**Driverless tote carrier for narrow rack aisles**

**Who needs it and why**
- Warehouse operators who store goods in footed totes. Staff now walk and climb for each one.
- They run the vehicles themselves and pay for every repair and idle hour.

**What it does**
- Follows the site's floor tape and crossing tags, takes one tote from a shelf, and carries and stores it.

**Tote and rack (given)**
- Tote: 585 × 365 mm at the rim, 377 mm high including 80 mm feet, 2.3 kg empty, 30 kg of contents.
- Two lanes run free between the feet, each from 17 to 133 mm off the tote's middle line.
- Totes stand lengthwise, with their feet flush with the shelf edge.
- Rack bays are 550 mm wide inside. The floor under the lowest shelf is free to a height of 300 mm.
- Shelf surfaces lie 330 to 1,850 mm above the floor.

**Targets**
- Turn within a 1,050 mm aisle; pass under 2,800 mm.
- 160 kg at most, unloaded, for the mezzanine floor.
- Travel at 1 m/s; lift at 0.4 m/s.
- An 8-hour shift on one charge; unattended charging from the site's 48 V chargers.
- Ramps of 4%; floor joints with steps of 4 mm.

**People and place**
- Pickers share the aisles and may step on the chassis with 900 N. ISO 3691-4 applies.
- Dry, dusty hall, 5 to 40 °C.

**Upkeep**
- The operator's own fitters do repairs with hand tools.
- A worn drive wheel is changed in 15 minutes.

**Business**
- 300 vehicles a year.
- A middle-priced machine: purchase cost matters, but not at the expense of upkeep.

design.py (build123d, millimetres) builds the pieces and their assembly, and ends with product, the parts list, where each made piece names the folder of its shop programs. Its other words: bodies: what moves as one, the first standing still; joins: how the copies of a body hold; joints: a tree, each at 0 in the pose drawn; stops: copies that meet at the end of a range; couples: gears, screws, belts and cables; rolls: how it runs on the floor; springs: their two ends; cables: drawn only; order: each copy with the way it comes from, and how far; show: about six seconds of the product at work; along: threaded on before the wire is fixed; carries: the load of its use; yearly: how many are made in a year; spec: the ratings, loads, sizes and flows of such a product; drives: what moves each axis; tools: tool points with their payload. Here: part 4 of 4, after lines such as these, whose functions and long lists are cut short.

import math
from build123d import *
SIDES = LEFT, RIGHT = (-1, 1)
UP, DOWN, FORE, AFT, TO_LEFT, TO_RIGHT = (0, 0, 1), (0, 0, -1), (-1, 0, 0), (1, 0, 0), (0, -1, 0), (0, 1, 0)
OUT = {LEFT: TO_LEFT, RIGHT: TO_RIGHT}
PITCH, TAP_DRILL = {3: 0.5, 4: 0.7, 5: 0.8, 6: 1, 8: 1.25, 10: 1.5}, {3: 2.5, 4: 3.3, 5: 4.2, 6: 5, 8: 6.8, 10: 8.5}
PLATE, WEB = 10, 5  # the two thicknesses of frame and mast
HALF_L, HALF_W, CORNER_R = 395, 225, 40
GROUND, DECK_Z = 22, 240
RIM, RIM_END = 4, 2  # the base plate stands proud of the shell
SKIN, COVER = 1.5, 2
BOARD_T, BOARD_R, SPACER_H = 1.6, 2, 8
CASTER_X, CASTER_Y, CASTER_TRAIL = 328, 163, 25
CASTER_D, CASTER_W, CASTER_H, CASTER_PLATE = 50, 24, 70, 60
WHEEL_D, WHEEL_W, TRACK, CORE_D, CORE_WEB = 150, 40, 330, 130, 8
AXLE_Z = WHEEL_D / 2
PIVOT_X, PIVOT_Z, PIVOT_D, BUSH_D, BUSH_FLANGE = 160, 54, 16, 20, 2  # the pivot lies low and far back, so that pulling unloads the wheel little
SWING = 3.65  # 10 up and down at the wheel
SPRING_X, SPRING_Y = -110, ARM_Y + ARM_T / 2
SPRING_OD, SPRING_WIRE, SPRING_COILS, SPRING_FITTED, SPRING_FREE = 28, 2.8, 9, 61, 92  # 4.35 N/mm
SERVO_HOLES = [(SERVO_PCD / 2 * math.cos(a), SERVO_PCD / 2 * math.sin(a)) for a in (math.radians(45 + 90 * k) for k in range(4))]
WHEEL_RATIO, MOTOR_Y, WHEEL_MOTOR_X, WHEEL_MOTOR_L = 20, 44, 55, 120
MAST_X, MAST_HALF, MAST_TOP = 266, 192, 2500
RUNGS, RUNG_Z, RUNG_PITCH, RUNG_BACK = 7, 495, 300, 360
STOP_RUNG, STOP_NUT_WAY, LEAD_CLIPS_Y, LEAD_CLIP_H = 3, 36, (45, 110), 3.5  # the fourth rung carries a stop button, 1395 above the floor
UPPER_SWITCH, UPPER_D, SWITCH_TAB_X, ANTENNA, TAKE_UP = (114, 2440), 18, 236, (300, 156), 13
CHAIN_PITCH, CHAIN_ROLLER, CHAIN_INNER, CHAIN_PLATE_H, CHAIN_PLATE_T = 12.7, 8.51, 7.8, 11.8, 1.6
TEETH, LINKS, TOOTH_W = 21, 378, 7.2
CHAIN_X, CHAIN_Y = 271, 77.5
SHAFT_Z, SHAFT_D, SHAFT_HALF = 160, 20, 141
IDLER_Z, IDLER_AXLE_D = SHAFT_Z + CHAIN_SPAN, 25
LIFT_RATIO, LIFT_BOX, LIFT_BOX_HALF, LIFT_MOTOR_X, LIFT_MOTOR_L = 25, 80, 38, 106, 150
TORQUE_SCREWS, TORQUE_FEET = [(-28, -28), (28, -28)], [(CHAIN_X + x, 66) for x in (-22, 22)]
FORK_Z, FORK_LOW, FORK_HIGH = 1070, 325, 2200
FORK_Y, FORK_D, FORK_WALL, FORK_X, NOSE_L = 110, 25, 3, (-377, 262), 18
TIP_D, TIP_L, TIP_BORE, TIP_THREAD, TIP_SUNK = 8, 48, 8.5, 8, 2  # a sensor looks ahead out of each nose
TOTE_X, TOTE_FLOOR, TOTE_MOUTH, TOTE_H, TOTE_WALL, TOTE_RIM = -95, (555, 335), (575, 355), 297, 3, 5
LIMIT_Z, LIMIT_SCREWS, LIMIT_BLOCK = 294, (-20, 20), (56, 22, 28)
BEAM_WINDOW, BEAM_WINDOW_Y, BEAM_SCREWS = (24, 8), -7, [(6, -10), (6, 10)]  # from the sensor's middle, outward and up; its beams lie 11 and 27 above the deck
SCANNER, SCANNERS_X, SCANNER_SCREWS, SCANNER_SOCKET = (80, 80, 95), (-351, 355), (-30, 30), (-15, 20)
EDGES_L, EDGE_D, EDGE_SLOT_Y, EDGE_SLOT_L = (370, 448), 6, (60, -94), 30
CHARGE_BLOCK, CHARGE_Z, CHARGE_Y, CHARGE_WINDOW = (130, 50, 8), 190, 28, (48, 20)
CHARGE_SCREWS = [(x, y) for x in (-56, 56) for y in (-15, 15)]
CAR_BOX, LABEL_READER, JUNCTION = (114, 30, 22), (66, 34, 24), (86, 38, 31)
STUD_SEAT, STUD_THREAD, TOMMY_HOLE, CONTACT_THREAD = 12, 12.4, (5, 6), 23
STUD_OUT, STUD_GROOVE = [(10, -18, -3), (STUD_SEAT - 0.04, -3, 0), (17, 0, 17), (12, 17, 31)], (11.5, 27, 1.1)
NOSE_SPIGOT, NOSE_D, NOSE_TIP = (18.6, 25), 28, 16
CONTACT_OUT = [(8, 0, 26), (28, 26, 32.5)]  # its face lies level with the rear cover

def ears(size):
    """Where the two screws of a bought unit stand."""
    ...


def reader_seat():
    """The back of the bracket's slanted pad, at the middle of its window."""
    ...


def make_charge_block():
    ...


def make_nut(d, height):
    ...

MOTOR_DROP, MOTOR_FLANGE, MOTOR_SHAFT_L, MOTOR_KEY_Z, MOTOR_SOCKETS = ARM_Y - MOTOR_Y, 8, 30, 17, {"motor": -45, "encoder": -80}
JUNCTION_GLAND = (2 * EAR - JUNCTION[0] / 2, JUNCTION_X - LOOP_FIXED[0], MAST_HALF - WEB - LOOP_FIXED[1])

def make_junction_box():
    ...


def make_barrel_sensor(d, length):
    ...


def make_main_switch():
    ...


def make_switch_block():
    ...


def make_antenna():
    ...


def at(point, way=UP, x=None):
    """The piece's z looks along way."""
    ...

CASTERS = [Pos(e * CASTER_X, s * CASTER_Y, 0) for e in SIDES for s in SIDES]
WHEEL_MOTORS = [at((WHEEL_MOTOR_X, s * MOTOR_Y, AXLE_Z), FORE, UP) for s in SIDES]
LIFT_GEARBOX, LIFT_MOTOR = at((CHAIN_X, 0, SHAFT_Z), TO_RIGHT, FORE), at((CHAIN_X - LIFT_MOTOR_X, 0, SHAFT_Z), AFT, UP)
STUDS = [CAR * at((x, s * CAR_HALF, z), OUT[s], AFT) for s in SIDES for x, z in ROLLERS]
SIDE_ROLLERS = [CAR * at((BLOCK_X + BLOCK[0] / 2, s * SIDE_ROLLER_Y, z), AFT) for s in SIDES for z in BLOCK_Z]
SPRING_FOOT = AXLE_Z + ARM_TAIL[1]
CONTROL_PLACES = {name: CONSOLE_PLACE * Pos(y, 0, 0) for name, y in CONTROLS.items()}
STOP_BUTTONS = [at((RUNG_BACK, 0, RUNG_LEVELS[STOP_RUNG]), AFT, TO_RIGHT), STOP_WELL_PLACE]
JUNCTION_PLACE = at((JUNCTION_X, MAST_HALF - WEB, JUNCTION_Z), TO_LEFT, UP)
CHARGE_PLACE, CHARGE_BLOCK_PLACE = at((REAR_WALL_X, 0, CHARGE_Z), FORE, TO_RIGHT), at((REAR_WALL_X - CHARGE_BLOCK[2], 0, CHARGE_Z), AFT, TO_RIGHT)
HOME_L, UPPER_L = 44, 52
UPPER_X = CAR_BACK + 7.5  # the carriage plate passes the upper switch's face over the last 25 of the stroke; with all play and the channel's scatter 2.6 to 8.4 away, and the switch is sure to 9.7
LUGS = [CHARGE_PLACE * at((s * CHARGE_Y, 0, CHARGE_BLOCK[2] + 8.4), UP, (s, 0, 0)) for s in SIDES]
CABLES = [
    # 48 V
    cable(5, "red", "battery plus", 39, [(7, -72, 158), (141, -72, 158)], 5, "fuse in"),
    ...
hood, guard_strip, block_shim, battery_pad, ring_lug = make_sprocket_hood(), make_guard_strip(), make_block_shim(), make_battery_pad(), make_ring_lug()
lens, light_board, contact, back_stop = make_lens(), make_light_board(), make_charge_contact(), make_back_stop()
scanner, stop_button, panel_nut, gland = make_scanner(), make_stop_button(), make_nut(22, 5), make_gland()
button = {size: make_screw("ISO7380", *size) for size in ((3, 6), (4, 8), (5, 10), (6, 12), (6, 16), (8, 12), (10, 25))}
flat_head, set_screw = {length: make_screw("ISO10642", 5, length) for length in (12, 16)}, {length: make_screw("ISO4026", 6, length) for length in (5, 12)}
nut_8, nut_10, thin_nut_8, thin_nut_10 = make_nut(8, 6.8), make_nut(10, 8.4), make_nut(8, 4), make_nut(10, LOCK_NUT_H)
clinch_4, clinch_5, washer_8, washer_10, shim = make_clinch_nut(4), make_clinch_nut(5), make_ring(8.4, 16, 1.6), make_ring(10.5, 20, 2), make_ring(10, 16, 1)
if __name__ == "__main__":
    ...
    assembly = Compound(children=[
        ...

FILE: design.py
        CONTROL_PLACES["main"] * Rot(0, 0, 90) * make_main_switch(),  # Main switch-1
        *[place * at((0, 0, -SKIN), DOWN) * panel_nut for place in (*STOP_BUTTONS, *(CONTROL_PLACES[name] for name in ("reset", "release", "socket")))],  # Panel nut
        CONTROL_PLACES["main"] * at((0, 0, -SKIN), DOWN) * make_switch_block(),  # Main switch block-1
        CHARGE_BLOCK_PLACE * make_charge_block(),  # Charge block-1
        *[CHARGE_BLOCK_PLACE * at((x, y, 0), DOWN) * flat_head[12] for x, y in CHARGE_SCREWS],  # Charge block screw
        *[CHARGE_PLACE * at((s * CHARGE_Y, 0, CONTACT_OUT[0][2]), DOWN) * contact for s in SIDES],  # Charge contact
        *[CHARGE_PLACE * Pos(s * CHARGE_Y, 0, CHARGE_BLOCK[2]) * nut_8 for s in SIDES],  # Contact nut
        *[place * Pos(0, 0, -1.6) * washer_8 for place in LUGS],  # Lug washer
        *[place * ring_lug for place in LUGS],  # Ring lug
        *[place * Pos(0, 0, 1) * nut_8 for place in LUGS],  # Lug nut
        JUNCTION_PLACE * make_junction_box(),  # Mast junction box-1
        *[JUNCTION_PLACE * Pos(x, y, 3) * button[4, 8] for x, y in ears(JUNCTION)],  # Junction screw
        at((UPPER_X, *UPPER_SWITCH), AFT) * make_barrel_sensor(UPPER_D, UPPER_L),  # Upper limit switch-1
        at((SWITCH_TAB_X + WEB, *UPPER_SWITCH), AFT) * make_nut(UPPER_D, 4),  # Limit switch nut-1

        Pos(*ANTENNA, MAST_TOP) * make_antenna(),  # Antenna-1
    ])


# ---------------------------------------------------------------- product

BLACK, ZINC, STEEL, ALU = "#26282a paint", "zinc steel", "blackened steel", "aluminium"
S235, S355, DC01, C45 = "mild steel S235", "structural steel S355", "steel DC01", "steel C45"


def one(name, *numbers):
    return [f"{name}-{n}" for n in numbers or (1,)]


def each(name, last, first=1):
    return one(name, *range(first, last + 1))


def share(name, k, count):
    """The copies of that name which belong to the k-th of several like groups."""
    return each(name, k * count, (k - 1) * count + 1)


def firsts(*names, k=1):
    return [f"{name}-{k}" for name in names]


def made(material, finish, *names, **more):
    return {name: {"folder": name.lower().replace(" ", "_"), "material": material, "finish": finish, **more} for name in names}


def standard(size, *names, **more):
    return {name: {"bought": size, **more} for name in names}


def locked(size, *names, **more):
    """The screws come with a dry patch of thread lock, which does plastics no harm; the nuts get a drop."""
    return standard(size, *names, lock="thread lock", **more)


def unit(name, sold_as, material, finish, grams, **more):
    return {name: {"bought": sold_as, "material": material, "finish": finish, "grams": grams, **more}}


def thread(d, start, end, male=False, pitch=None):
    return {"male": male, "d": d, "pitch": pitch or PITCH[d], "from": list(start), "to": list(end)}


def flange_threads(face, z):
    return [thread(5, (face, y, z + k), (face - 12, y, z + k)) for y, k in SERVO_HOLES]


WHEEL_MOTOR = "servo motor 48 V 200 W 3000 rpm 0.64 N m, 60 mm flange, with 0.8 N m spring brake and 17-bit encoder"
LIFT_SERVO = "servo motor 48 V 400 W 3000 rpm 1.27 N m, 60 mm flange, with 2.2 N m spring brake and multi-turn absolute encoder, angled plugs"
WHEEL_GEARBOX, HOLLOW_GEARBOX = "right-angle planetary gearbox 20:1, size 60, sealed", "right-angle planetary gearbox 25:1, size 80, hollow shaft 20, sealed"
WHEEL, CASTER, FLANGE_UNIT = "drive wheel 150 x 40, polyurethane tread cast on a steel core", "swivel castor 50 x 24, plate 60 x 60, 80 kg", "flange bearing unit UCFL204"
PANEL_THREAD = [thread(22, (0, 0, 0), (0, 0, -20), True, 1)]

PIECES = {
    **made(S235, BLACK, "Base plate", threads=[thread(10, (SPRING_X, s * SPRING_Y, PLATE), (SPRING_X, s * SPRING_Y, 0)) for s in SIDES]),
    **made(S235, BLACK, "Head plate", threads=[thread(12, (*ANTENNA, PLATE), (*ANTENNA, 0), False, 1)]),
    **made(S235, BLACK, "Switch tab", threads=[thread(UPPER_D, (*UPPER_SWITCH, WEB), (*UPPER_SWITCH, 0), False, 1)]),
    **made(S235, BLACK, "Side frame", "Front bulkhead", "Rear bulkhead", "Nose bar", "Scanner shelf", "Bearing cheek", "Mast pad", "Pivot lug", "Caster seat", "Deck"),
    **made(S235, BLACK, "Rung", "Stop rung", "Rung stub", "Mast foot", "Left mast foot", "Foot gusset", "Guard strip", "Junction tab", "Head lug", "Idler hanger"),
    **made(S235, BLACK, "Carriage plate", "Carriage cheek", "Fork gusset", "Tote back stop", "Reader bracket", "Cable arm", "Home flag", "Limit vane"),
    **made(S355, BLACK, "Upright", "Fork", "Chain anchor", "Grille"),
    **made(DC01, BLACK, "Body shell", "Step front", "Rear cover", "Console", "Stop well", "Mast guard"),
    **made(DC01, ZINC, "Home bracket", "Sprocket hood", "Block shim", "Caster shim", "Mast shim"),
    **made(S235, ZINC, "Torque arm", "Battery strap"),
    **made(C45, STEEL, "Hub carrier", "Wheel axle", "Bearing spacer", "Pivot pin", "Lift shaft", "Idler axle", "Guide roller"),
    **made(C45, STEEL, "Roller stud", threads=[thread(10, (0, 0, STUD_OUT[0][1]), (0, 0, STUD_OUT[0][1] + STUD_THREAD), True)]),
    **made("aluminium 6061-T6", ALU, "Swing arm", "Spring cap", "Side block", "Chain keeper"),
    **made("aluminium 5052-H32", ALU, "Power tray", "Signal tray"),
    **made("stainless steel 303", "stainless steel", "Fork nose", threads=[thread(TIP_D, (0, 0, -NOSE_SPIGOT[1]), (0, 0, TIP_THREAD - NOSE_SPIGOT[1]), False, 1)]),
    **made("spring steel", STEEL, "Suspension spring"),
    **made("acetal (POM)", "black plastic", "Charge block"),
    **made("brass C360", "nickel", "Charge contact", threads=[thread(8, (0, 0, 0), (0, 0, CONTACT_THREAD), True)]),
    **made("acrylic", "#5cb8ff plastic", "Light lens"),
    **made("PVC", "black plastic", "Cable duct"),
    **made("FR4", "green", "IO board", "Light board"),

    **unit("Wheel motor", WHEEL_MOTOR, "aluminium", "black paint", 1100),
    **unit("Wheel motor rotor", WHEEL_MOTOR, "steel", "steel", 330),
    **unit("Wheel gearbox", WHEEL_GEARBOX, "aluminium", ALU, 1150, threads=flange_threads(WHEEL_MOTOR_X, -MOTOR_DROP) + [thread(5, (x, y, 0), (x, y, -12)) for x, y in SERVO_HOLES]),
    **unit("Wheel gearbox output", WHEEL_GEARBOX, "steel", "steel", 420),
    **unit("Wheel gearbox input", WHEEL_GEARBOX, "steel", "steel", 125),
    **unit("Lift motor", LIFT_SERVO, "aluminium", "black paint", 1400),
    **unit("Lift motor rotor", LIFT_SERVO, "steel", "steel", 490),
    **unit("Lift gearbox", HOLLOW_GEARBOX, "aluminium", ALU, 2300, threads=flange_threads(LIFT_MOTOR_X, 0) + [thread(6, (x, y, LIFT_BOX_HALF), (x, y, LIFT_BOX_HALF - 12)) for x, y in TORQUE_SCREWS]),
    **unit("Lift gearbox output", HOLLOW_GEARBOX, "steel", "steel", 420),
    **unit("Lift gearbox input", HOLLOW_GEARBOX, "steel", "steel", 230),
    **unit("Wheel core", WHEEL, "steel", ZINC, 1370),
    **unit("Tyre", WHEEL, "polyurethane", "#d8d8d2 plastic", 210),
    **unit("Caster plate", CASTER, "steel", ZINC, 150),
    **unit("Caster fork", CASTER, "steel", ZINC, 120),
    **unit("Caster wheel", CASTER, "PA6", "dark grey plastic", 60),
    **unit("Flange bearing housing", FLANGE_UNIT, "cast iron", "#2f5d50 paint", 370),
    **unit("Flange bearing ring", FLANGE_UNIT, "steel", "steel", 110, threads=[thread(6, (0, 15, 29.5), (0, SHAFT_D / 2, 29.5))]),
    **unit("Drive sprocket", "sprocket 08B-1, 21 teeth, hardened, bore 20 with keyway", "steel", STEEL, 540, threads=[thread(6, (25, 0, -14), (12.8, 0, -14))]),
    **unit("Idler sprocket", "idler sprocket 08B-1, 21 teeth, hardened, bore 42", "steel", STEEL, 290),
    **unit("Chain", "roller chain 08B-1, 378 links, 18 kN", "steel", "#55534e paint", 3300),
    **unit("Pivot bush", "flanged sintered bronze bush 16 x 20 x 14", "bronze", "bronze", 15),
    **unit("Buffer", "rubber buffer 30 x 25 with M6 stud", "rubber NR", "black rubber", 28, threads=[thread(6, (0, 0, 0), (0, 0, -PLATE), True)]),
    **unit("Lead grommet", "push-in rubber grommet 4 for a hole of 8 in sheet of 2", "rubber EPDM", "black rubber", 0.4),
    **unit("Fork end plug", "ribbed tube plug 25 x 3 with a cable hole", "rubber EPDM", "black rubber", 2),
    **unit("Cable clamp", "self-adhesive cable clamp for two cables", "PA6", "black plastic", 2),
    **unit("Lead clip", "self-adhesive clip for a cable of 4", "PA6", "black plastic", 1),
    **unit("Loom tie", "cable tie 3.6 on a self-adhesive mount 19 x 19", "PA6", "black plastic", 2),
    **unit("Battery pad", "self-adhesive EPDM sponge pad 30 x 30 x 10", "foam", "black rubber", 2),
    **unit("Ring lug", "crimp ring lug M8 for 6 mm2, tinned", "copper", "nickel", 4),
    **unit("Foam tape", "double-sided acrylic foam tape 12 x 0.5", "foam", "dark grey plastic", 4),
    **unit("Arm stop", "hollow rubber buffer 22 x 9.5 x 8", "rubber NR", "black rubber", 3),
    **unit("Battery", "lithium iron phosphate battery pack 48 V 28.8 Ah with protection board, charge switch and thermistor", "steel", "#2d4f8a paint", 14000),
    **unit("Servo drive", "servo drive 48 V 10 A, 30 A peak, CANopen, with two-channel safe torque off, quick-stop input, brake output, braking chopper and angled plugs", "aluminium", "dark grey paint", 340),
    **unit("Converter", "DC-DC converter 48 V to 24 V 100 W, fused input and two fused outputs", "aluminium", ALU, 280),
    **unit("Vehicle controller", "fanless vehicle controller 24 V 15 W with CAN, Ethernet, gyro and 5 GHz radio", "aluminium", "#3a4350 paint", 420),
    **unit("Safety relay", "configurable two-channel safety relay 24 V 5 W, with inputs for scanners and beam sensors, ramp, speed and turn monitor, watched reset and contactor feedback", "PA6", "#e8c51c plastic", 230),
    **unit("Contactor", "DC contactor 48 V 50 A with mirror contact, coil 24 V 4 W with suppressor", "PBT-GF30", "black plastic", 190),
    **unit("Precharge unit", "precharge relay 48 V with resistor 22 ohm 25 W and fuse, coil 24 V 0.5 W", "aluminium", ALU, 70),
    **unit("Shorting relay", "dynamic braking relay 60 V 30 A, force-guided, three changeover contacts and a break contact, coil 24 V 1.5 W with suppressor", "PBT-GF30", "black plastic", 110),
    **unit("Fuse holder", "fuse holder with MIDI fuse 58 V 40 A", "PA6", "black plastic", 55),
    **unit("Terminal block", "fused distribution block 58 V 60 A, a 20 A way for each drive and a 5 A way for the converter", "PA6", "grey plastic", 110),
    **unit("Braking resistor", "aluminium-clad braking resistor 10 ohm 100 W", "aluminium", "gold", 170),
    **unit("Buzzer", "buzzer 24 V 0.5 W", "ABS", "black plastic", 18),
    **unit("Line sensor", "line sensor, 16 points, 24 V 1.2 W, CANopen", "aluminium", "black paint", 140),
    **unit("Crossing reader", "RFID crossing reader 24 V 1.5 W, CANopen", "PBT-GF30", "black plastic", 90),
    **unit("Obstacle scanner", "safety laser scanner 24 V 6 W, 270 degrees, PL d, two safe outputs, 60 ms, switched fields to 5 m", "aluminium", "black paint", 800, threads=[thread(5, (0, y, 0), (0, y, 13)) for y in SCANNER_SCREWS]),
    **unit("Home sensor", "photoelectric home sensor M8, background suppressed beyond 30 mm, 24 V 0.4 W", "brass", "nickel", 16, threads=[thread(8, (0, 0, 0), (0, 0, HOME_L), True, 1)]),
    **unit("Upper limit switch", "inductive limit switch M18, quasi-flush, range 12 mm, 24 V 0.2 W", "brass", "nickel", 55, threads=[thread(UPPER_D, (0, 0, 0), (0, 0, UPPER_L), True, 1)]),
    **unit("Lower limit switch", "inductive limit switch, metal block with its face at the side, range 8 mm, 24 V 0.2 W", "zinc", ZINC, 110, threads=[thread(4, (x, 0, 0), (x, 0, 10)) for x in LIMIT_SCREWS]),
    **unit("Deck beam sensor", "safety time-of-flight sensor, two beams, range set to 615 mm, two safe outputs, 20 ms, 24 V 1.5 W", "PBT-GF30", "black plastic", 50, threads=[thread(4, (x, y, 0), (x, y, 10)) for x, y in BEAM_SCREWS]),
    **unit("Tip sensor", "photoelectric sensor M8, background suppressed beyond 80 mm, 24 V 0.4 W", "brass", "nickel", 17, threads=[thread(TIP_D, (0, 0, 0), (0, 0, TIP_L), True, 1)]),
    **unit("Tote sensor", "photoelectric tote sensor 24 V 0.5 W", "PBT-GF30", "white plastic", 15),
    **unit("Label reader", "fixed barcode imager 24 V 2.5 W, field 50 degrees, RS-485", "aluminium", "dark grey paint", 120),
    **unit("Carriage box", "sensor splitter box M8, five ways, 24 V", "PA6", "black plastic", 85),
    **unit("Mast junction box", "sensor junction box M8, 24 V, tapped for a gland", "PA6", "black plastic", 90, threads=[thread(12, JUNCTION_GLAND, Vector(JUNCTION_GLAND) + Vector(10, 0, 0), False, 1.5)]),
    **unit("Safety edge", f"self-adhesive safety edge 10 x 6 x {EDGES_L[0]}, two channels", "rubber EPDM", "black rubber", 27),
    **unit("Rear safety edge", f"self-adhesive safety edge 10 x 6 x {EDGES_L[1]}, two channels", "rubber EPDM", "black rubber", 33),
    **unit("Emergency stop button", "emergency stop button 22 mm, two contacts 24 V", "PA6", "red plastic", 45, threads=PANEL_THREAD),
    **unit("Reset button", "push button 22 mm, one contact 24 V", "PA6", "blue plastic", 25, threads=PANEL_THREAD),
    **unit("Brake release switch", "key switch 22 mm 24 V 3 A, wheels - off - lift, sprung to off, with supply diodes", "zinc", "nickel", 55, threads=PANEL_THREAD),
    **unit("Service socket", "keyed panel socket 22 mm, two poles 24 V 5 A", "PA6", "black plastic", 20, threads=PANEL_THREAD),
    **unit("Main switch", "rotary operator 22 mm for a main switch", "PA6", "black plastic", 25, threads=[thread(22, (0, 0, 0), (0, 0, -14), True, 1)]),
    **unit("Main switch block", "main switch 60 V 50 A for a 22 mm operator", "PA6", "grey plastic", 85, threads=[thread(22, (0, 0, 0), (0, 0, 14), False, 1)]),
    **unit("Panel nut", "panel nut M22 x 1", "brass", "nickel", 10, threads=[thread(22, (0, 0, 0), (0, 0, 5), False, 1)]),
    **unit("Limit switch nut", "sensor nut M18 x 1", "brass", "nickel", 8, threads=[thread(UPPER_D, (0, 0, 0), (0, 0, 4), False, 1)]),
    **unit("Antenna", "puck antenna 5 GHz, M12 stud", "ABS", "black plastic", 25, threads=[thread(12, (0, 0, 0), (0, 0, -PLATE), True, 1)]),
    **unit("Board spacer", "hexagon spacer M3 x 8, male and female", "brass", "brass", 2, threads=[thread(3, (0, 0, 0), (0, 0, -5), True), thread(3, (0, 0, SPACER_H), (0, 0, SPACER_H - 6.5))]),
    **unit("Tote", "storage tote with feet, 585 x 365 x 377", "PP", "#1565e0 plastic", 2300, prop=True),

    **standard("BEARING 6005", "Hub bearing outer ring", "Hub bearing inner ring"),
    **standard("BEARING 6004", "Idler bearing outer ring", "Idler bearing inner ring"),
    **standard("BEARING 6201", "Roller bearing outer ring", "Roller bearing inner ring"),
    **standard("BEARING 6200", "Side roller", "Side roller inner ring"),
    **locked("ISO4762 M3x16", "Tote sensor screw"),
    **locked("ISO4762 M5x16", "Motor screw", "Keeper screw", "Scanner screw"),
    **locked("ISO4762 M5x40", "Carrier screw"),
    **locked("ISO4762 M6x12", "Torque arm screw"),
    **locked("ISO4762 M6x16", "Block screw"),
    **standard("ISO4017 M8x80", "Tension screw"),
    **locked("ISO4017 M10x20", "Mast screw"),
    **locked("ISO4762 M10x25", "Bearing screw"),
    **locked("ISO4762 M10x120", "Spring screw"),
    **locked("ISO7380 M3x6", "Board screw"),
    **locked("ISO7380 M4x8", "Carriage unit screw", "Fitting screw", "Tray unit screw", "Bulkhead unit screw", "Contactor screw", "Floor unit screw", "Junction screw", "Hood screw", "Nose screw"),
    **locked("ISO7380 M4x8", "Deck screw", "Beam sensor screw", finish=STEEL),
    **locked("ISO7380 M5x10", "Guard screw", finish=ZINC),
    **locked("ISO7380 M5x10", "Rear screw", "Shell screw", "Step screw", "Strap screw", "Tray screw"),
    **locked("ISO7380 M6x12", "Caster screw"),
    **locked("ISO7380 M6x16", "Wheel screw", "Head screw"),
    **locked("ISO7380 M8x12", "Idler screw"),
    **locked("ISO7380 M10x25", "Side roller screw"),
    **locked("ISO10642 M5x12", "Charge block screw"),
    **locked("ISO10642 M5x16", "Floor screw"),
    **locked("ISO4026 M6x5", "Bearing set screw"),
    **locked("ISO4026 M6x12", "Sprocket set screw"),
    **locked("ISO4032 M6", "Head nut"),
    **standard("ISO4032 M8", "Tension lock nut", "Contact nut", "Lug nut"),
    **standard("ISO4035 M10", "Spring lock nut"),
    **locked("ISO4032 M10", "Stud nut"),
    **standard("ISO4035 M8x1", "Home sensor nut", "Tip sensor nut"),
    **standard("ISO7089 M8", "Tension washer", "Lug washer"),
    **standard("ISO7089 M10", "Bearing washer"),
    **standard("ISO2338 5x14", "Tote stop pin"),
    **standard("ISO2338 8x20", "Mast dowel", "Battery pin"),
    **standard("CLINCH M4", "Shell top nut", "Step nut", "Tray nut"),
    **standard("CLINCH M5", "Tray side nut"),
    **standard("GLAND M12", "Loop gland"),
    **standard("shim ring DIN 988 10 x 16 x 1", "Roller shim", material="steel"),
    **standard("shim ring DIN 988 16 x 22 x 1.5", "Pivot shim", material="steel"),
    **standard("parallel key DIN 6885 5 x 5 x 20", "Wheel key", "Motor key", material="steel"),
    **standard("parallel key DIN 6885 6 x 6 x 25", "Sprocket key", material="steel"),
    **standard("parallel key DIN 6885 6 x 6 x 50", "Gearbox key", material="steel"),
    **standard("large washer ISO 7093 M8", "Idler washer", material="steel", finish=ZINC),
    **{name: {"bought": f"circlip {size}", "material": "spring steel", "finish": STEEL, "flexible": True} for name, size in (
        ("Hub circlip", "DIN 472 47"), ("Roller circlip", "DIN 472 32"), ("Axle circlip", "DIN 471 25"), ("Pivot circlip", "DIN 471 16"), ("Stud circlip", "DIN 471 12"))},
}

HANDS = ((1, LEFT, "left"), (2, RIGHT, "right"))
BODIES = {"frame": one("Base plate")}
JOINTS, COUPLES, STOPS = [], [], []


def hinge(name, on, copies, point, axis, **more):
    BODIES[name] = copies
    JOINTS.append({"name": name, "type": "hinge", "on": on, "moves": name, "at": list(point), "axis": list(axis), **more})


BODIES["carriage"] = [
    *firsts("Carriage plate", "Reader bracket", "Cable arm", "Home flag", "Limit vane", "Loop gland", "Carriage box", "Label reader", "Tote sensor", "Tote"),
    *(c for name in ("Carriage cheek", "Fork", "Fork gusset", "Tote back stop", "Fork nose", "Tip sensor", "Tip sensor nut", "Fork end plug", "Nose screw", "Tote stop pin", "Chain anchor", "Chain keeper", "Tote sensor screw") for c in each(name, 2)),
    *(c for name in ("Roller stud", "Stud nut", "Roller bearing inner ring", "Stud circlip", "Side block", "Block shim", "Side roller inner ring", "Side roller screw", "Keeper screw", "Carriage unit screw") for c in each(name, 4)),
    *each("Block screw", 8), *each("Roller shim", 8)]
JOINTS.append({"name": "lift", "type": "slide", "on": "frame", "moves": "carriage", "at": [MAST_X, 0, FORK_Z], "axis": list(UP), "range": [FORK_LOW - FORK_Z, FORK_HIGH - FORK_Z]})
STOPS += [{"joint": "lift", "at": FORK_LOW - FORK_Z, "between": ["Carriage cheek-1", "Buffer-1"]}, {"joint": "lift", "at": FORK_HIGH - FORK_Z, "between": ["Carriage cheek-1", "Buffer-3"]}]
CHAIN_RATIO = 360 / (TEETH * CHAIN_PITCH)  # degrees of the sprockets for 1 mm of lift
hinge("lift shaft", "frame", [*firsts("Lift shaft", "Gearbox key", "Lift gearbox output"), *(c for name in ("Sprocket key", "Drive sprocket", "Sprocket set screw", "Flange bearing ring", "Bearing set screw") for c in each(name, 2))], (CHAIN_X, 0, SHAFT_Z), TO_RIGHT)
hinge("lift rotor", "frame", [*firsts("Lift motor rotor", "Lift gearbox input"), "Motor key-3"], LIFT_MOTOR.position, AFT)
COUPLES += [*({"follows": "lift shaft", "drive": "lift", "ratio": CHAIN_RATIO, "between": firsts("Chain anchor", "Drive sprocket", k=k), "belt": f"Chain-{k}"} for k in (1, 2)),
            {"follows": "lift rotor", "drive": "lift shaft", "ratio": LIFT_RATIO, "between": firsts("Lift gearbox input", "Lift gearbox output"), "unit": True}]
for k, s, hand in HANDS:
    hinge(f"{hand} arm", "frame", [*firsts("Swing arm", "Wheel gearbox", "Wheel motor", "Hub carrier", "Hub circlip", k=k), *share("Pivot bush", k, 2), *share("Hub bearing outer ring", k, 2), *share("Motor screw", k, 4), *share("Carrier screw", k, 4)],
          (PIVOT_X, s * SPRING_Y, PIVOT_Z), TO_RIGHT, range=[-SWING, SWING])
    hinge(f"{hand} wheel", f"{hand} arm", [*firsts("Tyre", "Wheel core", "Wheel axle", "Wheel gearbox output", "Wheel key", "Bearing spacer", "Axle circlip", k=k), *share("Hub bearing inner ring", k, 2), *share("Wheel screw", k, 4)],
          (0, s * TRACK / 2, AXLE_Z), TO_LEFT)
    hinge(f"{hand} rotor", f"{hand} arm", firsts("Wheel motor rotor", "Wheel gearbox input", "Motor key", k=k), WHEEL_MOTORS[k - 1].position, AFT)
    hinge(f"{hand} idler", "frame", firsts("Idler sprocket", "Idler bearing outer ring", k=k), (CHAIN_X, s * CHAIN_Y, IDLER_Z), TO_RIGHT)
    COUPLES += [{"follows": f"{hand} rotor", "drive": f"{hand} wheel", "ratio": s * WHEEL_RATIO, "between": firsts("Wheel gearbox input", "Wheel gearbox output", k=k), "unit": True},
                {"follows": f"{hand} idler", "drive": "lift shaft", "ratio": 1, "between": firsts("Idler sprocket", "Drive sprocket", k=k), "belt": f"Chain-{k}"}]
    STOPS += [{"joint": f"{hand} arm", "at": -SWING, "between": firsts("Swing arm", "Arm stop", k=k)}, {"joint": f"{hand} arm", "at": SWING, "between": firsts("Swing arm", "Spring cap", k=k)}]
for k in range(1, 5):
    hinge(f"caster swivel {k}", "frame", one("Caster fork", k), (CASTERS[k - 1] * Pos(0, 0, CASTER_H - 10)).position, UP)
    hinge(f"caster wheel {k}", f"caster swivel {k}", one("Caster wheel", k), (CASTERS[k - 1] * Pos(CASTER_TRAIL, 0, CASTER_D / 2)).position, TO_LEFT)
    hinge(f"guide roller {k}", "carriage", firsts("Guide roller", "Roller bearing outer ring", "Roller circlip", k=k), (STUDS[k - 1] * Pos(0, 0, 22)).position, TO_RIGHT)
    COUPLES.append({"follows": f"guide roller {k}", "drive": "lift", "between": [f"Guide roller-{k}", f"Upright-{1 + (k > 2)}"], "friction": True})
    hinge(f"side roller {k}", "carriage", one("Side roller", k), (SIDE_ROLLERS[k - 1] * Pos(0, 0, 4.5)).position, AFT)


def joined(how, copies, *others):
    return [[a, b, how] for a in copies for b in others]


MAST_FEET = firsts("Left mast foot", "Mast foot")
RUNG_COPIES = [*each("Rung", STOP_RUNG), "Stop rung-1", *each("Rung", RUNGS - 1, STOP_RUNG + 1)]
JOINS = [
    # The frame, the mast and the carriage are MAG-welded in fixtures, with stitched fillets; the head's lugs are tacked on the mast that they belong to.
    *joined("weld", [*each("Side frame", 2), *each("Pivot lug", 4), *each("Caster seat", 4), "Front bulkhead-1", "Rear bulkhead-1"], "Base plate-1"),
    *joined("weld", [*each("Side frame", 2), *each("Bearing cheek", 2), *each("Mast pad", 2)], "Front bulkhead-1", "Rear bulkhead-1"),
    *joined("weld", [*each("Head lug", 2), *each("Idler hanger", 2), "Switch tab-1"], "Head plate-1"),
    *joined("weld", [*each("Carriage cheek", 2), *each("Fork", 2), *each("Fork gusset", 2), *each("Tote back stop", 2), *each("Chain anchor", 2), "Reader bracket-1", "Cable arm-1", "Home flag-1", "Limit vane-1"], "Carriage plate-1"),
    *joined("weld", each("Side frame", 2), "Nose bar-1"), ["Scanner shelf-1", "Rear bulkhead-1", "weld"],
    ["Console-1", "Rear cover-1", "weld"], ["Stop well-1", "Body shell-1", "weld"],  # short TIG stitches, from inside
    ["Junction tab-1", "Upright-2", "weld"], ["Grille-1", "Mast guard-1", "weld"],
    *joined("press", each("Battery pin", 4), "Base plate-1"),
    *joined("press", each("Shell top nut", 8), "Body shell-1"),
    *joined("press", each("Step nut", 4), "Step front-1"),
    *joined("press", [*each("Tray side nut", 3), *each("Tray nut", 6)], "Signal tray-1"),
    *joined("press", [*each("Tray side nut", 6, 4), *each("Tray nut", 14, 7)], "Power tray-1"),
    # Lenses, ducts, cable holders, the battery's pads and the safety edges are stuck on with acrylic tape, which is drawn under the ducts alone
    *joined("glue", each("Light lens", 2), "Body shell-1"),
    *(pair for k in (1, 2) for pair in joined("glue", one("Foam tape", k), "Upright-2", f"Cable duct-{k}")),
    *joined("glue", each("Cable clamp", 2), "Step front-1"),
    *joined("glue", each("Lead clip", 2), "Stop rung-1"),
    *joined("glue", firsts("Safety edge", "Rear safety edge"), "Base plate-1"),
    *joined("glue", each("Battery pad", 2), "Battery strap-1"),
    ["Loom tie-1", "Sprocket hood-2", "glue"],
    *joined("rests", one("Tote"), *each("Fork", 2)),
]
for k, s, hand in HANDS:
    JOINS += [
        *joined("weld", [*one("Caster seat", k, k + 2), f"Mast pad-{k}"], f"Side frame-{k}"),
        *joined("weld", [*share("Rung stub", k, RUNGS), MAST_FEET[k - 1], *firsts("Foot gusset", "Guard strip", k=k)], f"Upright-{k}"),
        *([stub_name, rung_name, "weld"] for stub_name, rung_name in zip(share("Rung stub", k, RUNGS), RUNG_COPIES)),
        [f"Foot gusset-{k}", MAST_FEET[k - 1], "weld"], [*firsts("Fork gusset", "Fork", k=k), "weld"],
        *joined("press", share("Pivot bush", k, 2), f"Swing arm-{k}"),
        *joined("press", share("Hub bearing inner ring", k, 2), f"Wheel axle-{k}"),
        [*firsts("Mast dowel", "Mast pad", k=k), "press"], [*firsts("Idler bearing outer ring", "Idler sprocket", k=k), "press"],
        [*firsts("Arm stop", "Spring screw", k=k), "press"], [*firsts("Fork end plug", "Fork", k=k), "press"], [*firsts("Tote stop pin", "Fork nose", k=k), "press"]]
JOINS += [[*firsts("Roller bearing outer ring", "Guide roller", k=k), "press"] for k in range(1, 5)]


def put(copies, way=None, travel=40):
    copies = [copies] if isinstance(copies, str) else list(copies)
    return {"put": copies, "from": list(way), "travel": travel} if way else {"put": copies}


def led(copies, *path):
    return {"put": [copies] if isinstance(copies, str) else copies, "path": [list(move) for move in path]}


def group(name, *steps):
    return {"group": name, "steps": list(steps)}


def both_sides(name, count, travel=40, inward=False):
    return [put(share(name, k, count), OUT[-s if inward else s], travel) for k, s, _ in HANDS]


def wheel_module(k, s, hand):
    out, back = OUT[s], OUT[-s]
    bearing = lambda n: put(firsts("Hub bearing outer ring", "Hub bearing inner ring", k=n), out, 50)
    return [
        group(f"{hand} hub", put(f"Hub carrier-{k}"), bearing(2 * k - 1), put(f"Bearing spacer-{k}", out), bearing(2 * k), put(f"Hub circlip-{k}", out, 15),
              put(f"Wheel axle-{k}", out, 70), put(f"Axle circlip-{k}", back, 30)),
        group(f"{hand} swing arm", put(f"Swing arm-{k}"), put(f"Pivot bush-{2 * k - 1}", back, 20), put(f"Pivot bush-{2 * k}", out, 20)),
        group(f"{hand} motor", put(firsts("Wheel motor", "Wheel motor rotor", k=k)), put(f"Motor key-{k}", UP, 15)),
        group(f"{hand} module", put(firsts("Wheel gearbox", "Wheel gearbox output", "Wheel gearbox input", k=k)), put(f"Wheel key-{k}", AFT, 15),
              put(f"@{hand} motor", AFT), put(share("Motor screw", k, 4), AFT, 25), put(f"@{hand} swing arm", out, 45), put(f"@{hand} hub", out),
              put(share("Carrier screw", k, 4), out, 50)),
        put(f"Spring lock nut-{k}", UP), put(f"Arm stop-{k}", UP), put(f"@{hand} module", UP, 230), *pivot_and_spring(k, s)]


def pivot_and_spring(k, s):
    under_clip, *beside_arm = share("Pivot shim", k, 3)
    return [put(beside_arm, UP, 30), put(f"Pivot pin-{k}", OUT[s], 130), put(under_clip, OUT[-s], 8), put(f"Pivot circlip-{k}", OUT[-s], 8),
            put(f"Suspension spring-{k}", UP, 130), put(f"Spring cap-{k}", UP, 130), put(f"Spring screw-{k}", UP, 130)]


def fork_nose(k):
    return [group(f"nose {k}", put(f"Fork nose-{k}"), put(f"Tote stop pin-{k}", UP, 15), put(f"Tip sensor-{k}", AFT, 50), put(f"Tip sensor nut-{k}", AFT, 12)), put(f"@nose {k}", FORE)]


def guide_roller(k):
    out, back = OUT[SIDES[k > 2]], OUT[-SIDES[k > 2]]
    return [
        group(f"roller {k}", put(f"Guide roller-{k}"), put(firsts("Roller bearing outer ring", "Roller bearing inner ring", k=k), out, 20), put(f"Roller circlip-{k}", out, 12),
              put(f"Roller stud-{k}", back, 25), put(f"Stud circlip-{k}", out, 12)),
        group(f"side guide {k}", put(f"Side block-{k}"), put(f"Roller shim-{k}", AFT, 10), put(firsts("Side roller", "Side roller inner ring", k=k), AFT, 15), put(f"Roller shim-{k + 4}", AFT, 10),
              put(f"Side roller screw-{k}", AFT, 30)),
        put(f"@roller {k}", out, 30), put(f"Stud nut-{k}", back, 16), put(f"Block shim-{k}", out, 10), put(f"@side guide {k}", out, 20), put(share("Block screw", k, 2), back, 20)]


ORDER = [
    put("Base plate-1"), put([*each("Caster seat", 4), *each("Pivot lug", 4)], UP, 80), put(each("Side frame", 2), UP, 200), put(["Front bulkhead-1", "Rear bulkhead-1"], UP, 200),
    put("Nose bar-1", FORE), put("Scanner shelf-1", FORE, 15), put(each("Bearing cheek", 2), UP, 120), put(each("Mast pad", 2), UP), put([*each("Battery pin", 4), *each("Mast dowel", 2)], UP, 30),
    put(each("Caster shim", 4), DOWN, 70), *(put(firsts("Caster plate", "Caster fork", "Caster wheel", k=k), DOWN, 70) for k in range(1, 5)), put(each("Caster screw", 16), DOWN, 60),
    put("Safety edge-1", FORE, 20), put("Rear safety edge-1", AFT, 20),
    *(led(f"Line sensor-{k}", (0, 0, 30), (-e * 80, 0, 0), (0, 0, 200)) for k, e, _ in HANDS), put(firsts("Crossing reader", "Braking resistor", "Precharge unit", "Shorting relay"), UP, 220), put(each("Floor unit screw", 12), UP, 20),
    put("Obstacle scanner-1", FORE, 90), put("Obstacle scanner-2", AFT, 90), put(each("Scanner screw", 4), UP, 25),
    led("Contactor-1", (-133, 0, 0), (0, 0, -42), (0, 120, 0)), led(each("Contactor screw", 2), (-150, 0, 0), (0, 0, -40), (0, 120, 0)),
    group("charger", put("Charge block-1"), put(each("Charge contact", 2), AFT, 30), put(each("Contact nut", 2), FORE, 25)), put("@charger", FORE, 30), put(each("Charge block screw", 4), FORE, 25),
    put(each("Lug washer", 2), FORE, 15), put(each("Ring lug", 2), FORE, 20), put(each("Lug nut", 2), FORE, 15),
    *(step for hand in HANDS for step in wheel_module(*hand)),
    group("lift motor", put(firsts("Lift motor", "Lift motor rotor")), put("Motor key-3", UP, 15)),
    group("lift drive", put("Lift shaft-1"), put("Gearbox key-1", AFT, 15), put(firsts("Lift gearbox", "Lift gearbox output", "Lift gearbox input"), TO_RIGHT, 200),
          put("@lift motor", FORE), put(share("Motor screw", 3, 4), FORE, 25), put("Torque arm-1", TO_RIGHT, 20), put(each("Torque arm screw", 2), TO_RIGHT, 20),
          put(each("Sprocket key", 2), AFT, 15), *both_sides("Drive sprocket", 1, 100), put(each("Sprocket set screw", 2), AFT, 20),
          *(put(firsts("Flange bearing housing", "Flange bearing ring", k=k), OUT[s], 45) for k, s, _ in HANDS), put("Bearing set screw-1", UP, 25), put("Bearing set screw-2", DOWN, 25)),
    put("@lift drive", UP, 200), *both_sides("Bearing washer", 2, 100), *both_sides("Bearing screw", 2, 110), put(each("Floor screw", 2), DOWN, 25),
    put(each("Sprocket hood", 2), UP, 90), put(each("Hood screw", 4), UP, 15), put("Loom tie-1", UP, 15),
    put(["Fuse holder-1", "Terminal block-1"], UP, 120), led(each("Bulkhead unit screw", 4), (-42, 0, 0), (0, 0, 120)),
    group("carriage", put("Carriage plate-1"), put([*each("Carriage cheek", 2), *each("Chain anchor", 2), "Cable arm-1", "Reader bracket-1"], AFT, 20), put(each("Fork", 2), FORE, 70), put(each("Fork gusset", 2), AFT, 60), put(["Home flag-1", "Limit vane-1"], FORE, 20), put(each("Tote back stop", 2), UP),
          *fork_nose(1), *fork_nose(2), put(each("Fork end plug", 2), AFT), put(each("Nose screw", 2), DOWN, 20), *(step for k in range(1, 5) for step in guide_roller(k)),
          put("Carriage box-1", AFT, 100), put(each("Carriage unit screw", 2), AFT, 40),
          put("Label reader-1", reader_seat().z_axis.direction), put(each("Carriage unit screw", 4, 3), reader_seat().z_axis.direction),
          put("Loop gland-1", DOWN, 20), put("Tote sensor-1", TO_RIGHT, 20), put(each("Tote sensor screw", 2), TO_RIGHT, 25)),
    group("idlers", put("Idler axle-1"),
          *(step for k, s, hand in HANDS for step in (put(f"Idler sprocket-{k}", OUT[s], 30), put(firsts("Idler bearing outer ring", "Idler bearing inner ring", k=k), OUT[s], 30), put(f"Idler washer-{k}", OUT[s], 12), put(f"Idler screw-{k}", OUT[s], 20)))),
    group("head", put("Head plate-1"), put([*each("Head lug", 2), *each("Idler hanger", 2), "Switch tab-1"], DOWN, 20), put(one("Buffer", 3, 4), DOWN, 20), put(each("Tension lock nut", 2), DOWN, 20), put("@idlers", DOWN, 90),
          put(each("Tension washer", 2), UP, 10), put(each("Tension screw", 2), UP, 90), put("Antenna-1", UP), put("Upper limit switch-1", FORE, 60), put("Limit switch nut-1", AFT, 35)),
    group("mast", put("Upright-1"), put(share("Rung stub", 1, RUNGS), AFT, 20), put(RUNG_COPIES, AFT, 30), put(share("Rung stub", 2, RUNGS), TO_RIGHT, 30), put("Upright-2", FORE, 20),
          *both_sides("Guard strip", 1, 50, inward=True), put(MAST_FEET, DOWN, 20), put(each("Foot gusset", 2), AFT, 80), put("Junction tab-1", TO_RIGHT, 20), put(one("Buffer", 1, 2), UP, 20),
          put(each("Foam tape", 2), TO_LEFT), put([*each("Cable duct", 2), "Mast junction box-1"], TO_LEFT), put(each("Junction screw", 2), TO_LEFT, 20), put("Loop gland-2", DOWN, 20),
          put("Emergency stop button-1", AFT), put("Panel nut-1", FORE), put(each("Lead clip", 2), FORE, 15),
          put("@carriage", UP, 1520), put("@head", UP, 130), *both_sides("Head screw", 2, 20), *(led(f"Head nut-{n}", (0, -s * 14, 0), (0, 0, -60), (0, -s * 50, 0), (-80, 0, 0)) for k, s, _ in HANDS for n in (2 * k, 2 * k - 1))),
    put(each("Mast shim", 4), UP, 15), put("@mast", UP, 30), put(each("Mast screw", 8), UP, 120),
    {"put": each("Chain", 2), "in_place": "threaded"},
    *(led(f"Chain keeper-{k}", (32, 0, 0), (0, 0, 25), (0, -50 * s, 0), (200, 0, 0)) for k, s, _ in HANDS), put(each("Keeper screw", 4), FORE, 25),
    group("signal tray", put("Signal tray-1"), put(each("Tray side nut", 3), TO_RIGHT, 10), put(each("Tray nut", 6), DOWN, 10),
          put([*firsts("Vehicle controller", "Safety relay", "Buzzer"), *each("Board spacer", 6)], UP, 20), put(each("Tray unit screw", 6), UP), put("IO board-1", UP), put(each("Board screw", 6), UP, 15)),
    group("power tray", put("Power tray-1"), put(each("Tray side nut", 6, 4), TO_LEFT, 10), put(each("Tray nut", 14, 7), DOWN, 10), put([*each("Servo drive", 3), "Converter-1"], UP, 20), put(each("Tray unit screw", 14, 7), UP)),
    put("@signal tray", UP, 120), put("@power tray", UP, 120), *both_sides("Tray screw", 3, 20),
    *(step for k, s, hand in HANDS for step in (put(each("Board spacer", 6 + 4 * k, 3 + 4 * k), OUT[s], 15), put(f"Light board-{k}", OUT[s], 20), put(each("Board screw", 6 + 4 * k, 3 + 4 * k), OUT[s], 15))),
    put("Battery-1", UP, 220), group("strap", put("Battery strap-1"), put(each("Battery pad", 2), DOWN, 190)), put("@strap", UP, 220), put(each("Strap screw", 4), UP, 20),
    *(step for k, s, _ in HANDS for step in (led(firsts("Wheel core", "Tyre", k=k), (0, s * 35.5, 0), (0, 0, -140)), put(share("Wheel screw", k, 4), OUT[s], 50))),
    group("shell", put("Body shell-1"), put("Stop well-1", AFT), put("Emergency stop button-2", FORE, 70), put("Panel nut-2", AFT),
          *(led([*share("Shell top nut", k, 3), f"Shell top nut-{6 + k}"], (0, 0, -10), (30, -40 * s, 0), (0, 0, 120)) for k, s, _ in HANDS), *(led(f"Light lens-{k}", (30, -20 * s, 0), (0, 0, 160)) for k, s, _ in HANDS)),
    led("@shell", (0, 0, 300), (-820, 0, 0)), put(each("Shell screw", 6), UP, 220), put(each("Rear screw", 4), AFT, 20),
    group("step", put("Step front-1"), put(one("Step nut", 1, 2), DOWN, 10), put(one("Step nut", 3, 4), AFT, 10), put("Lead grommet-1", AFT, 10), put(each("Cable clamp", 2), DOWN, 50), put("Lower limit switch-1", FORE, 20), put(one("Fitting screw", 1, 2), AFT, 15),
          put("Home bracket-1", FORE, 20), put(one("Fitting screw", 3, 4), FORE, 15), put("Home sensor-1", UP, 30), put("Home sensor nut-2", UP, 30), put("Home sensor nut-1", DOWN, 22),
          put(each("Deck beam sensor", 2), AFT, 15), put(each("Beam sensor screw", 4), FORE, 15)),
    led("@step", (-50, 0, 0), (0, 0, 150)), put(each("Step screw", 2), FORE, 20),
    group("rear panel", put("Rear cover-1"), put("Console-1", FORE), put(firsts("Reset button", "Brake release switch", "Service socket", "Main switch"), AFT, 70),
          put([*one("Panel nut", 3, 4, 5), "Main switch block-1"], FORE)),
    put("@rear panel", AFT, 60), put(each("Rear screw", 8, 5), AFT, 20),
    group("guard", put("Mast guard-1"), put("Grille-1", FORE, 130)), put("@guard", AFT, 140), *both_sides("Guard screw", 3, 15), put("Deck-1", FORE, 640), put(each("Deck screw", 10), UP, 15), put("Tote-1", UP, 120),
]

# Wheels: 0.64 N m x 20 x 0.9 = 11.5 N m at 150 rpm, 1.18 m/s; a slope of 4% asks 124 N of the loaded robot.
# Each spring gives 135 N, and its wheel 280 N on the floor; that leaves 180 N on the front casters of the empty robot in reverse, whose weight lies 102 behind the axle.
# Pulling forward unloads the wheels by 54 / 160 of the pull, so at a friction of 0.45 the tyres pass 220 N, and 295 in braking. At the foot of the slope they drop 6.6 of their 10, and pass 154 N where 92 are asked.
# The casters take steps of 2 at a creep, and of 5 from 0.3 m/s.
# A protective stop begins 0.12 s after a field is broken. Ahead it is 1 m/s2, 180 N with 30 kg: 840 from 1.18 m/s, in a field of 1000.
# Behind it is 0.5 m/s2: 130 from the 0.3 m/s of reversing, in a field of 250; the empty robot's front casters would lift at 1.4 m/s2.
# Each scanner sees 150 degrees, and neither sees the flanks: it turns on the spot only at crossings, with its corners under 0.3 m/s.
# The safety edges serve the last approach to rack and charger, at 0.03 m/s, which stops in 4.
# The forks enter the rack at 0.15 m/s, which stops in 30, and the tip sensors look 80 ahead. There the drives push with 60 N at the most: a stored tote slides at 95, and 73 on the raised tips would lift the front casters.
# Lift: 1.27 N m x 25 x 0.9 on a radius of 42.6 = 670 N, and 0.5 m/s at 2810 rpm; 30 kg, the tote and the carriage weigh 420 N, and the brake holds 1290.
# It carries the tote with the forks at 480, where the tote's feet are 160 above the deck. Below that the safety relay allows 30 mm/s downward, and stops the lift in 3 when a hand or foot breaks a deck beam.
# Each drive wheel is sprung on its own, and the four casters carry the body's roll. With the load at the top the controller allows 0.3 m/s, and with the forks above 480 the safety relay bars turns faster than 5 degrees a second.
# The mast is set plumb to 2 at the top, on a level plate: by the casters' shims across, 0.7 a step, and by its own fore and aft, 0.8 a step.
product = {
    "name": "Narrow-aisle tote AGV, a mobile warehouse robot with a chain lift",
    "yearly": 300,
    "pieces": PIECES,
    "bodies": BODIES,
    "joins": JOINS,
    "joints": JOINTS,
    "stops": STOPS,
    "couples": COUPLES,
    "springs": [{"copy": f"Suspension spring-{k}", "from": [f"{hand} arm", [SPRING_X, s * SPRING_Y, SPRING_FOOT]], "to": ["frame", [SPRING_X, s * SPRING_Y, SPRING_FOOT + SPRING_FITTED]]} for k, s, hand in HANDS],
    "drives": [*({"joint": f"{hand} wheel", "by": firsts("Wheel motor", "Wheel motor rotor", k=k), "rated": 11.5, "peak": 30, "speed": 900, "brake": True} for k, _, hand in HANDS),
               {"joint": "lift", "by": firsts("Lift motor", "Lift motor rotor"), "rated": 670, "peak": 1675, "speed": 500, "brake": True}],
    "rolls": {"along": list(FORE), "wheels": [*([f"{hand} wheel", f"Tyre-{k}"] for k, _, hand in HANDS), *([f"caster wheel {k}", f"Caster wheel-{k}"] for k in range(1, 5))]},
    "tools": [{"on": "Fork-1", "at": [TOTE_X, -FORK_Y, FORK_Z], "payload_kg": 30}],
    "carries": [{"on": each("Fork", 2), "newtons": 300}],
    "cables": CABLES,
    "order": ORDER,
    "show": [{"move": {"roll": 300}, "seconds": 1.8}, {"light": True, "move": {"lift": 950}, "seconds": 2}, {"move": {"lift": 0}, "seconds": 2}, {"move": {"roll": 0}, "seconds": 1.8}],
    "spec": {"grams": 132300, "volts": 48, "watts": 160, "run_hours": 8, "size": [None, 2 * (HALF_W + RIM), None],  # the mass is an estimate: 130 kg, and the empty tote
             "loads": [{"on": "Deck-1", "newtons": 900, "way": list(DOWN), "at": [TOTE_X, 0, DECK_Z]}]},
}
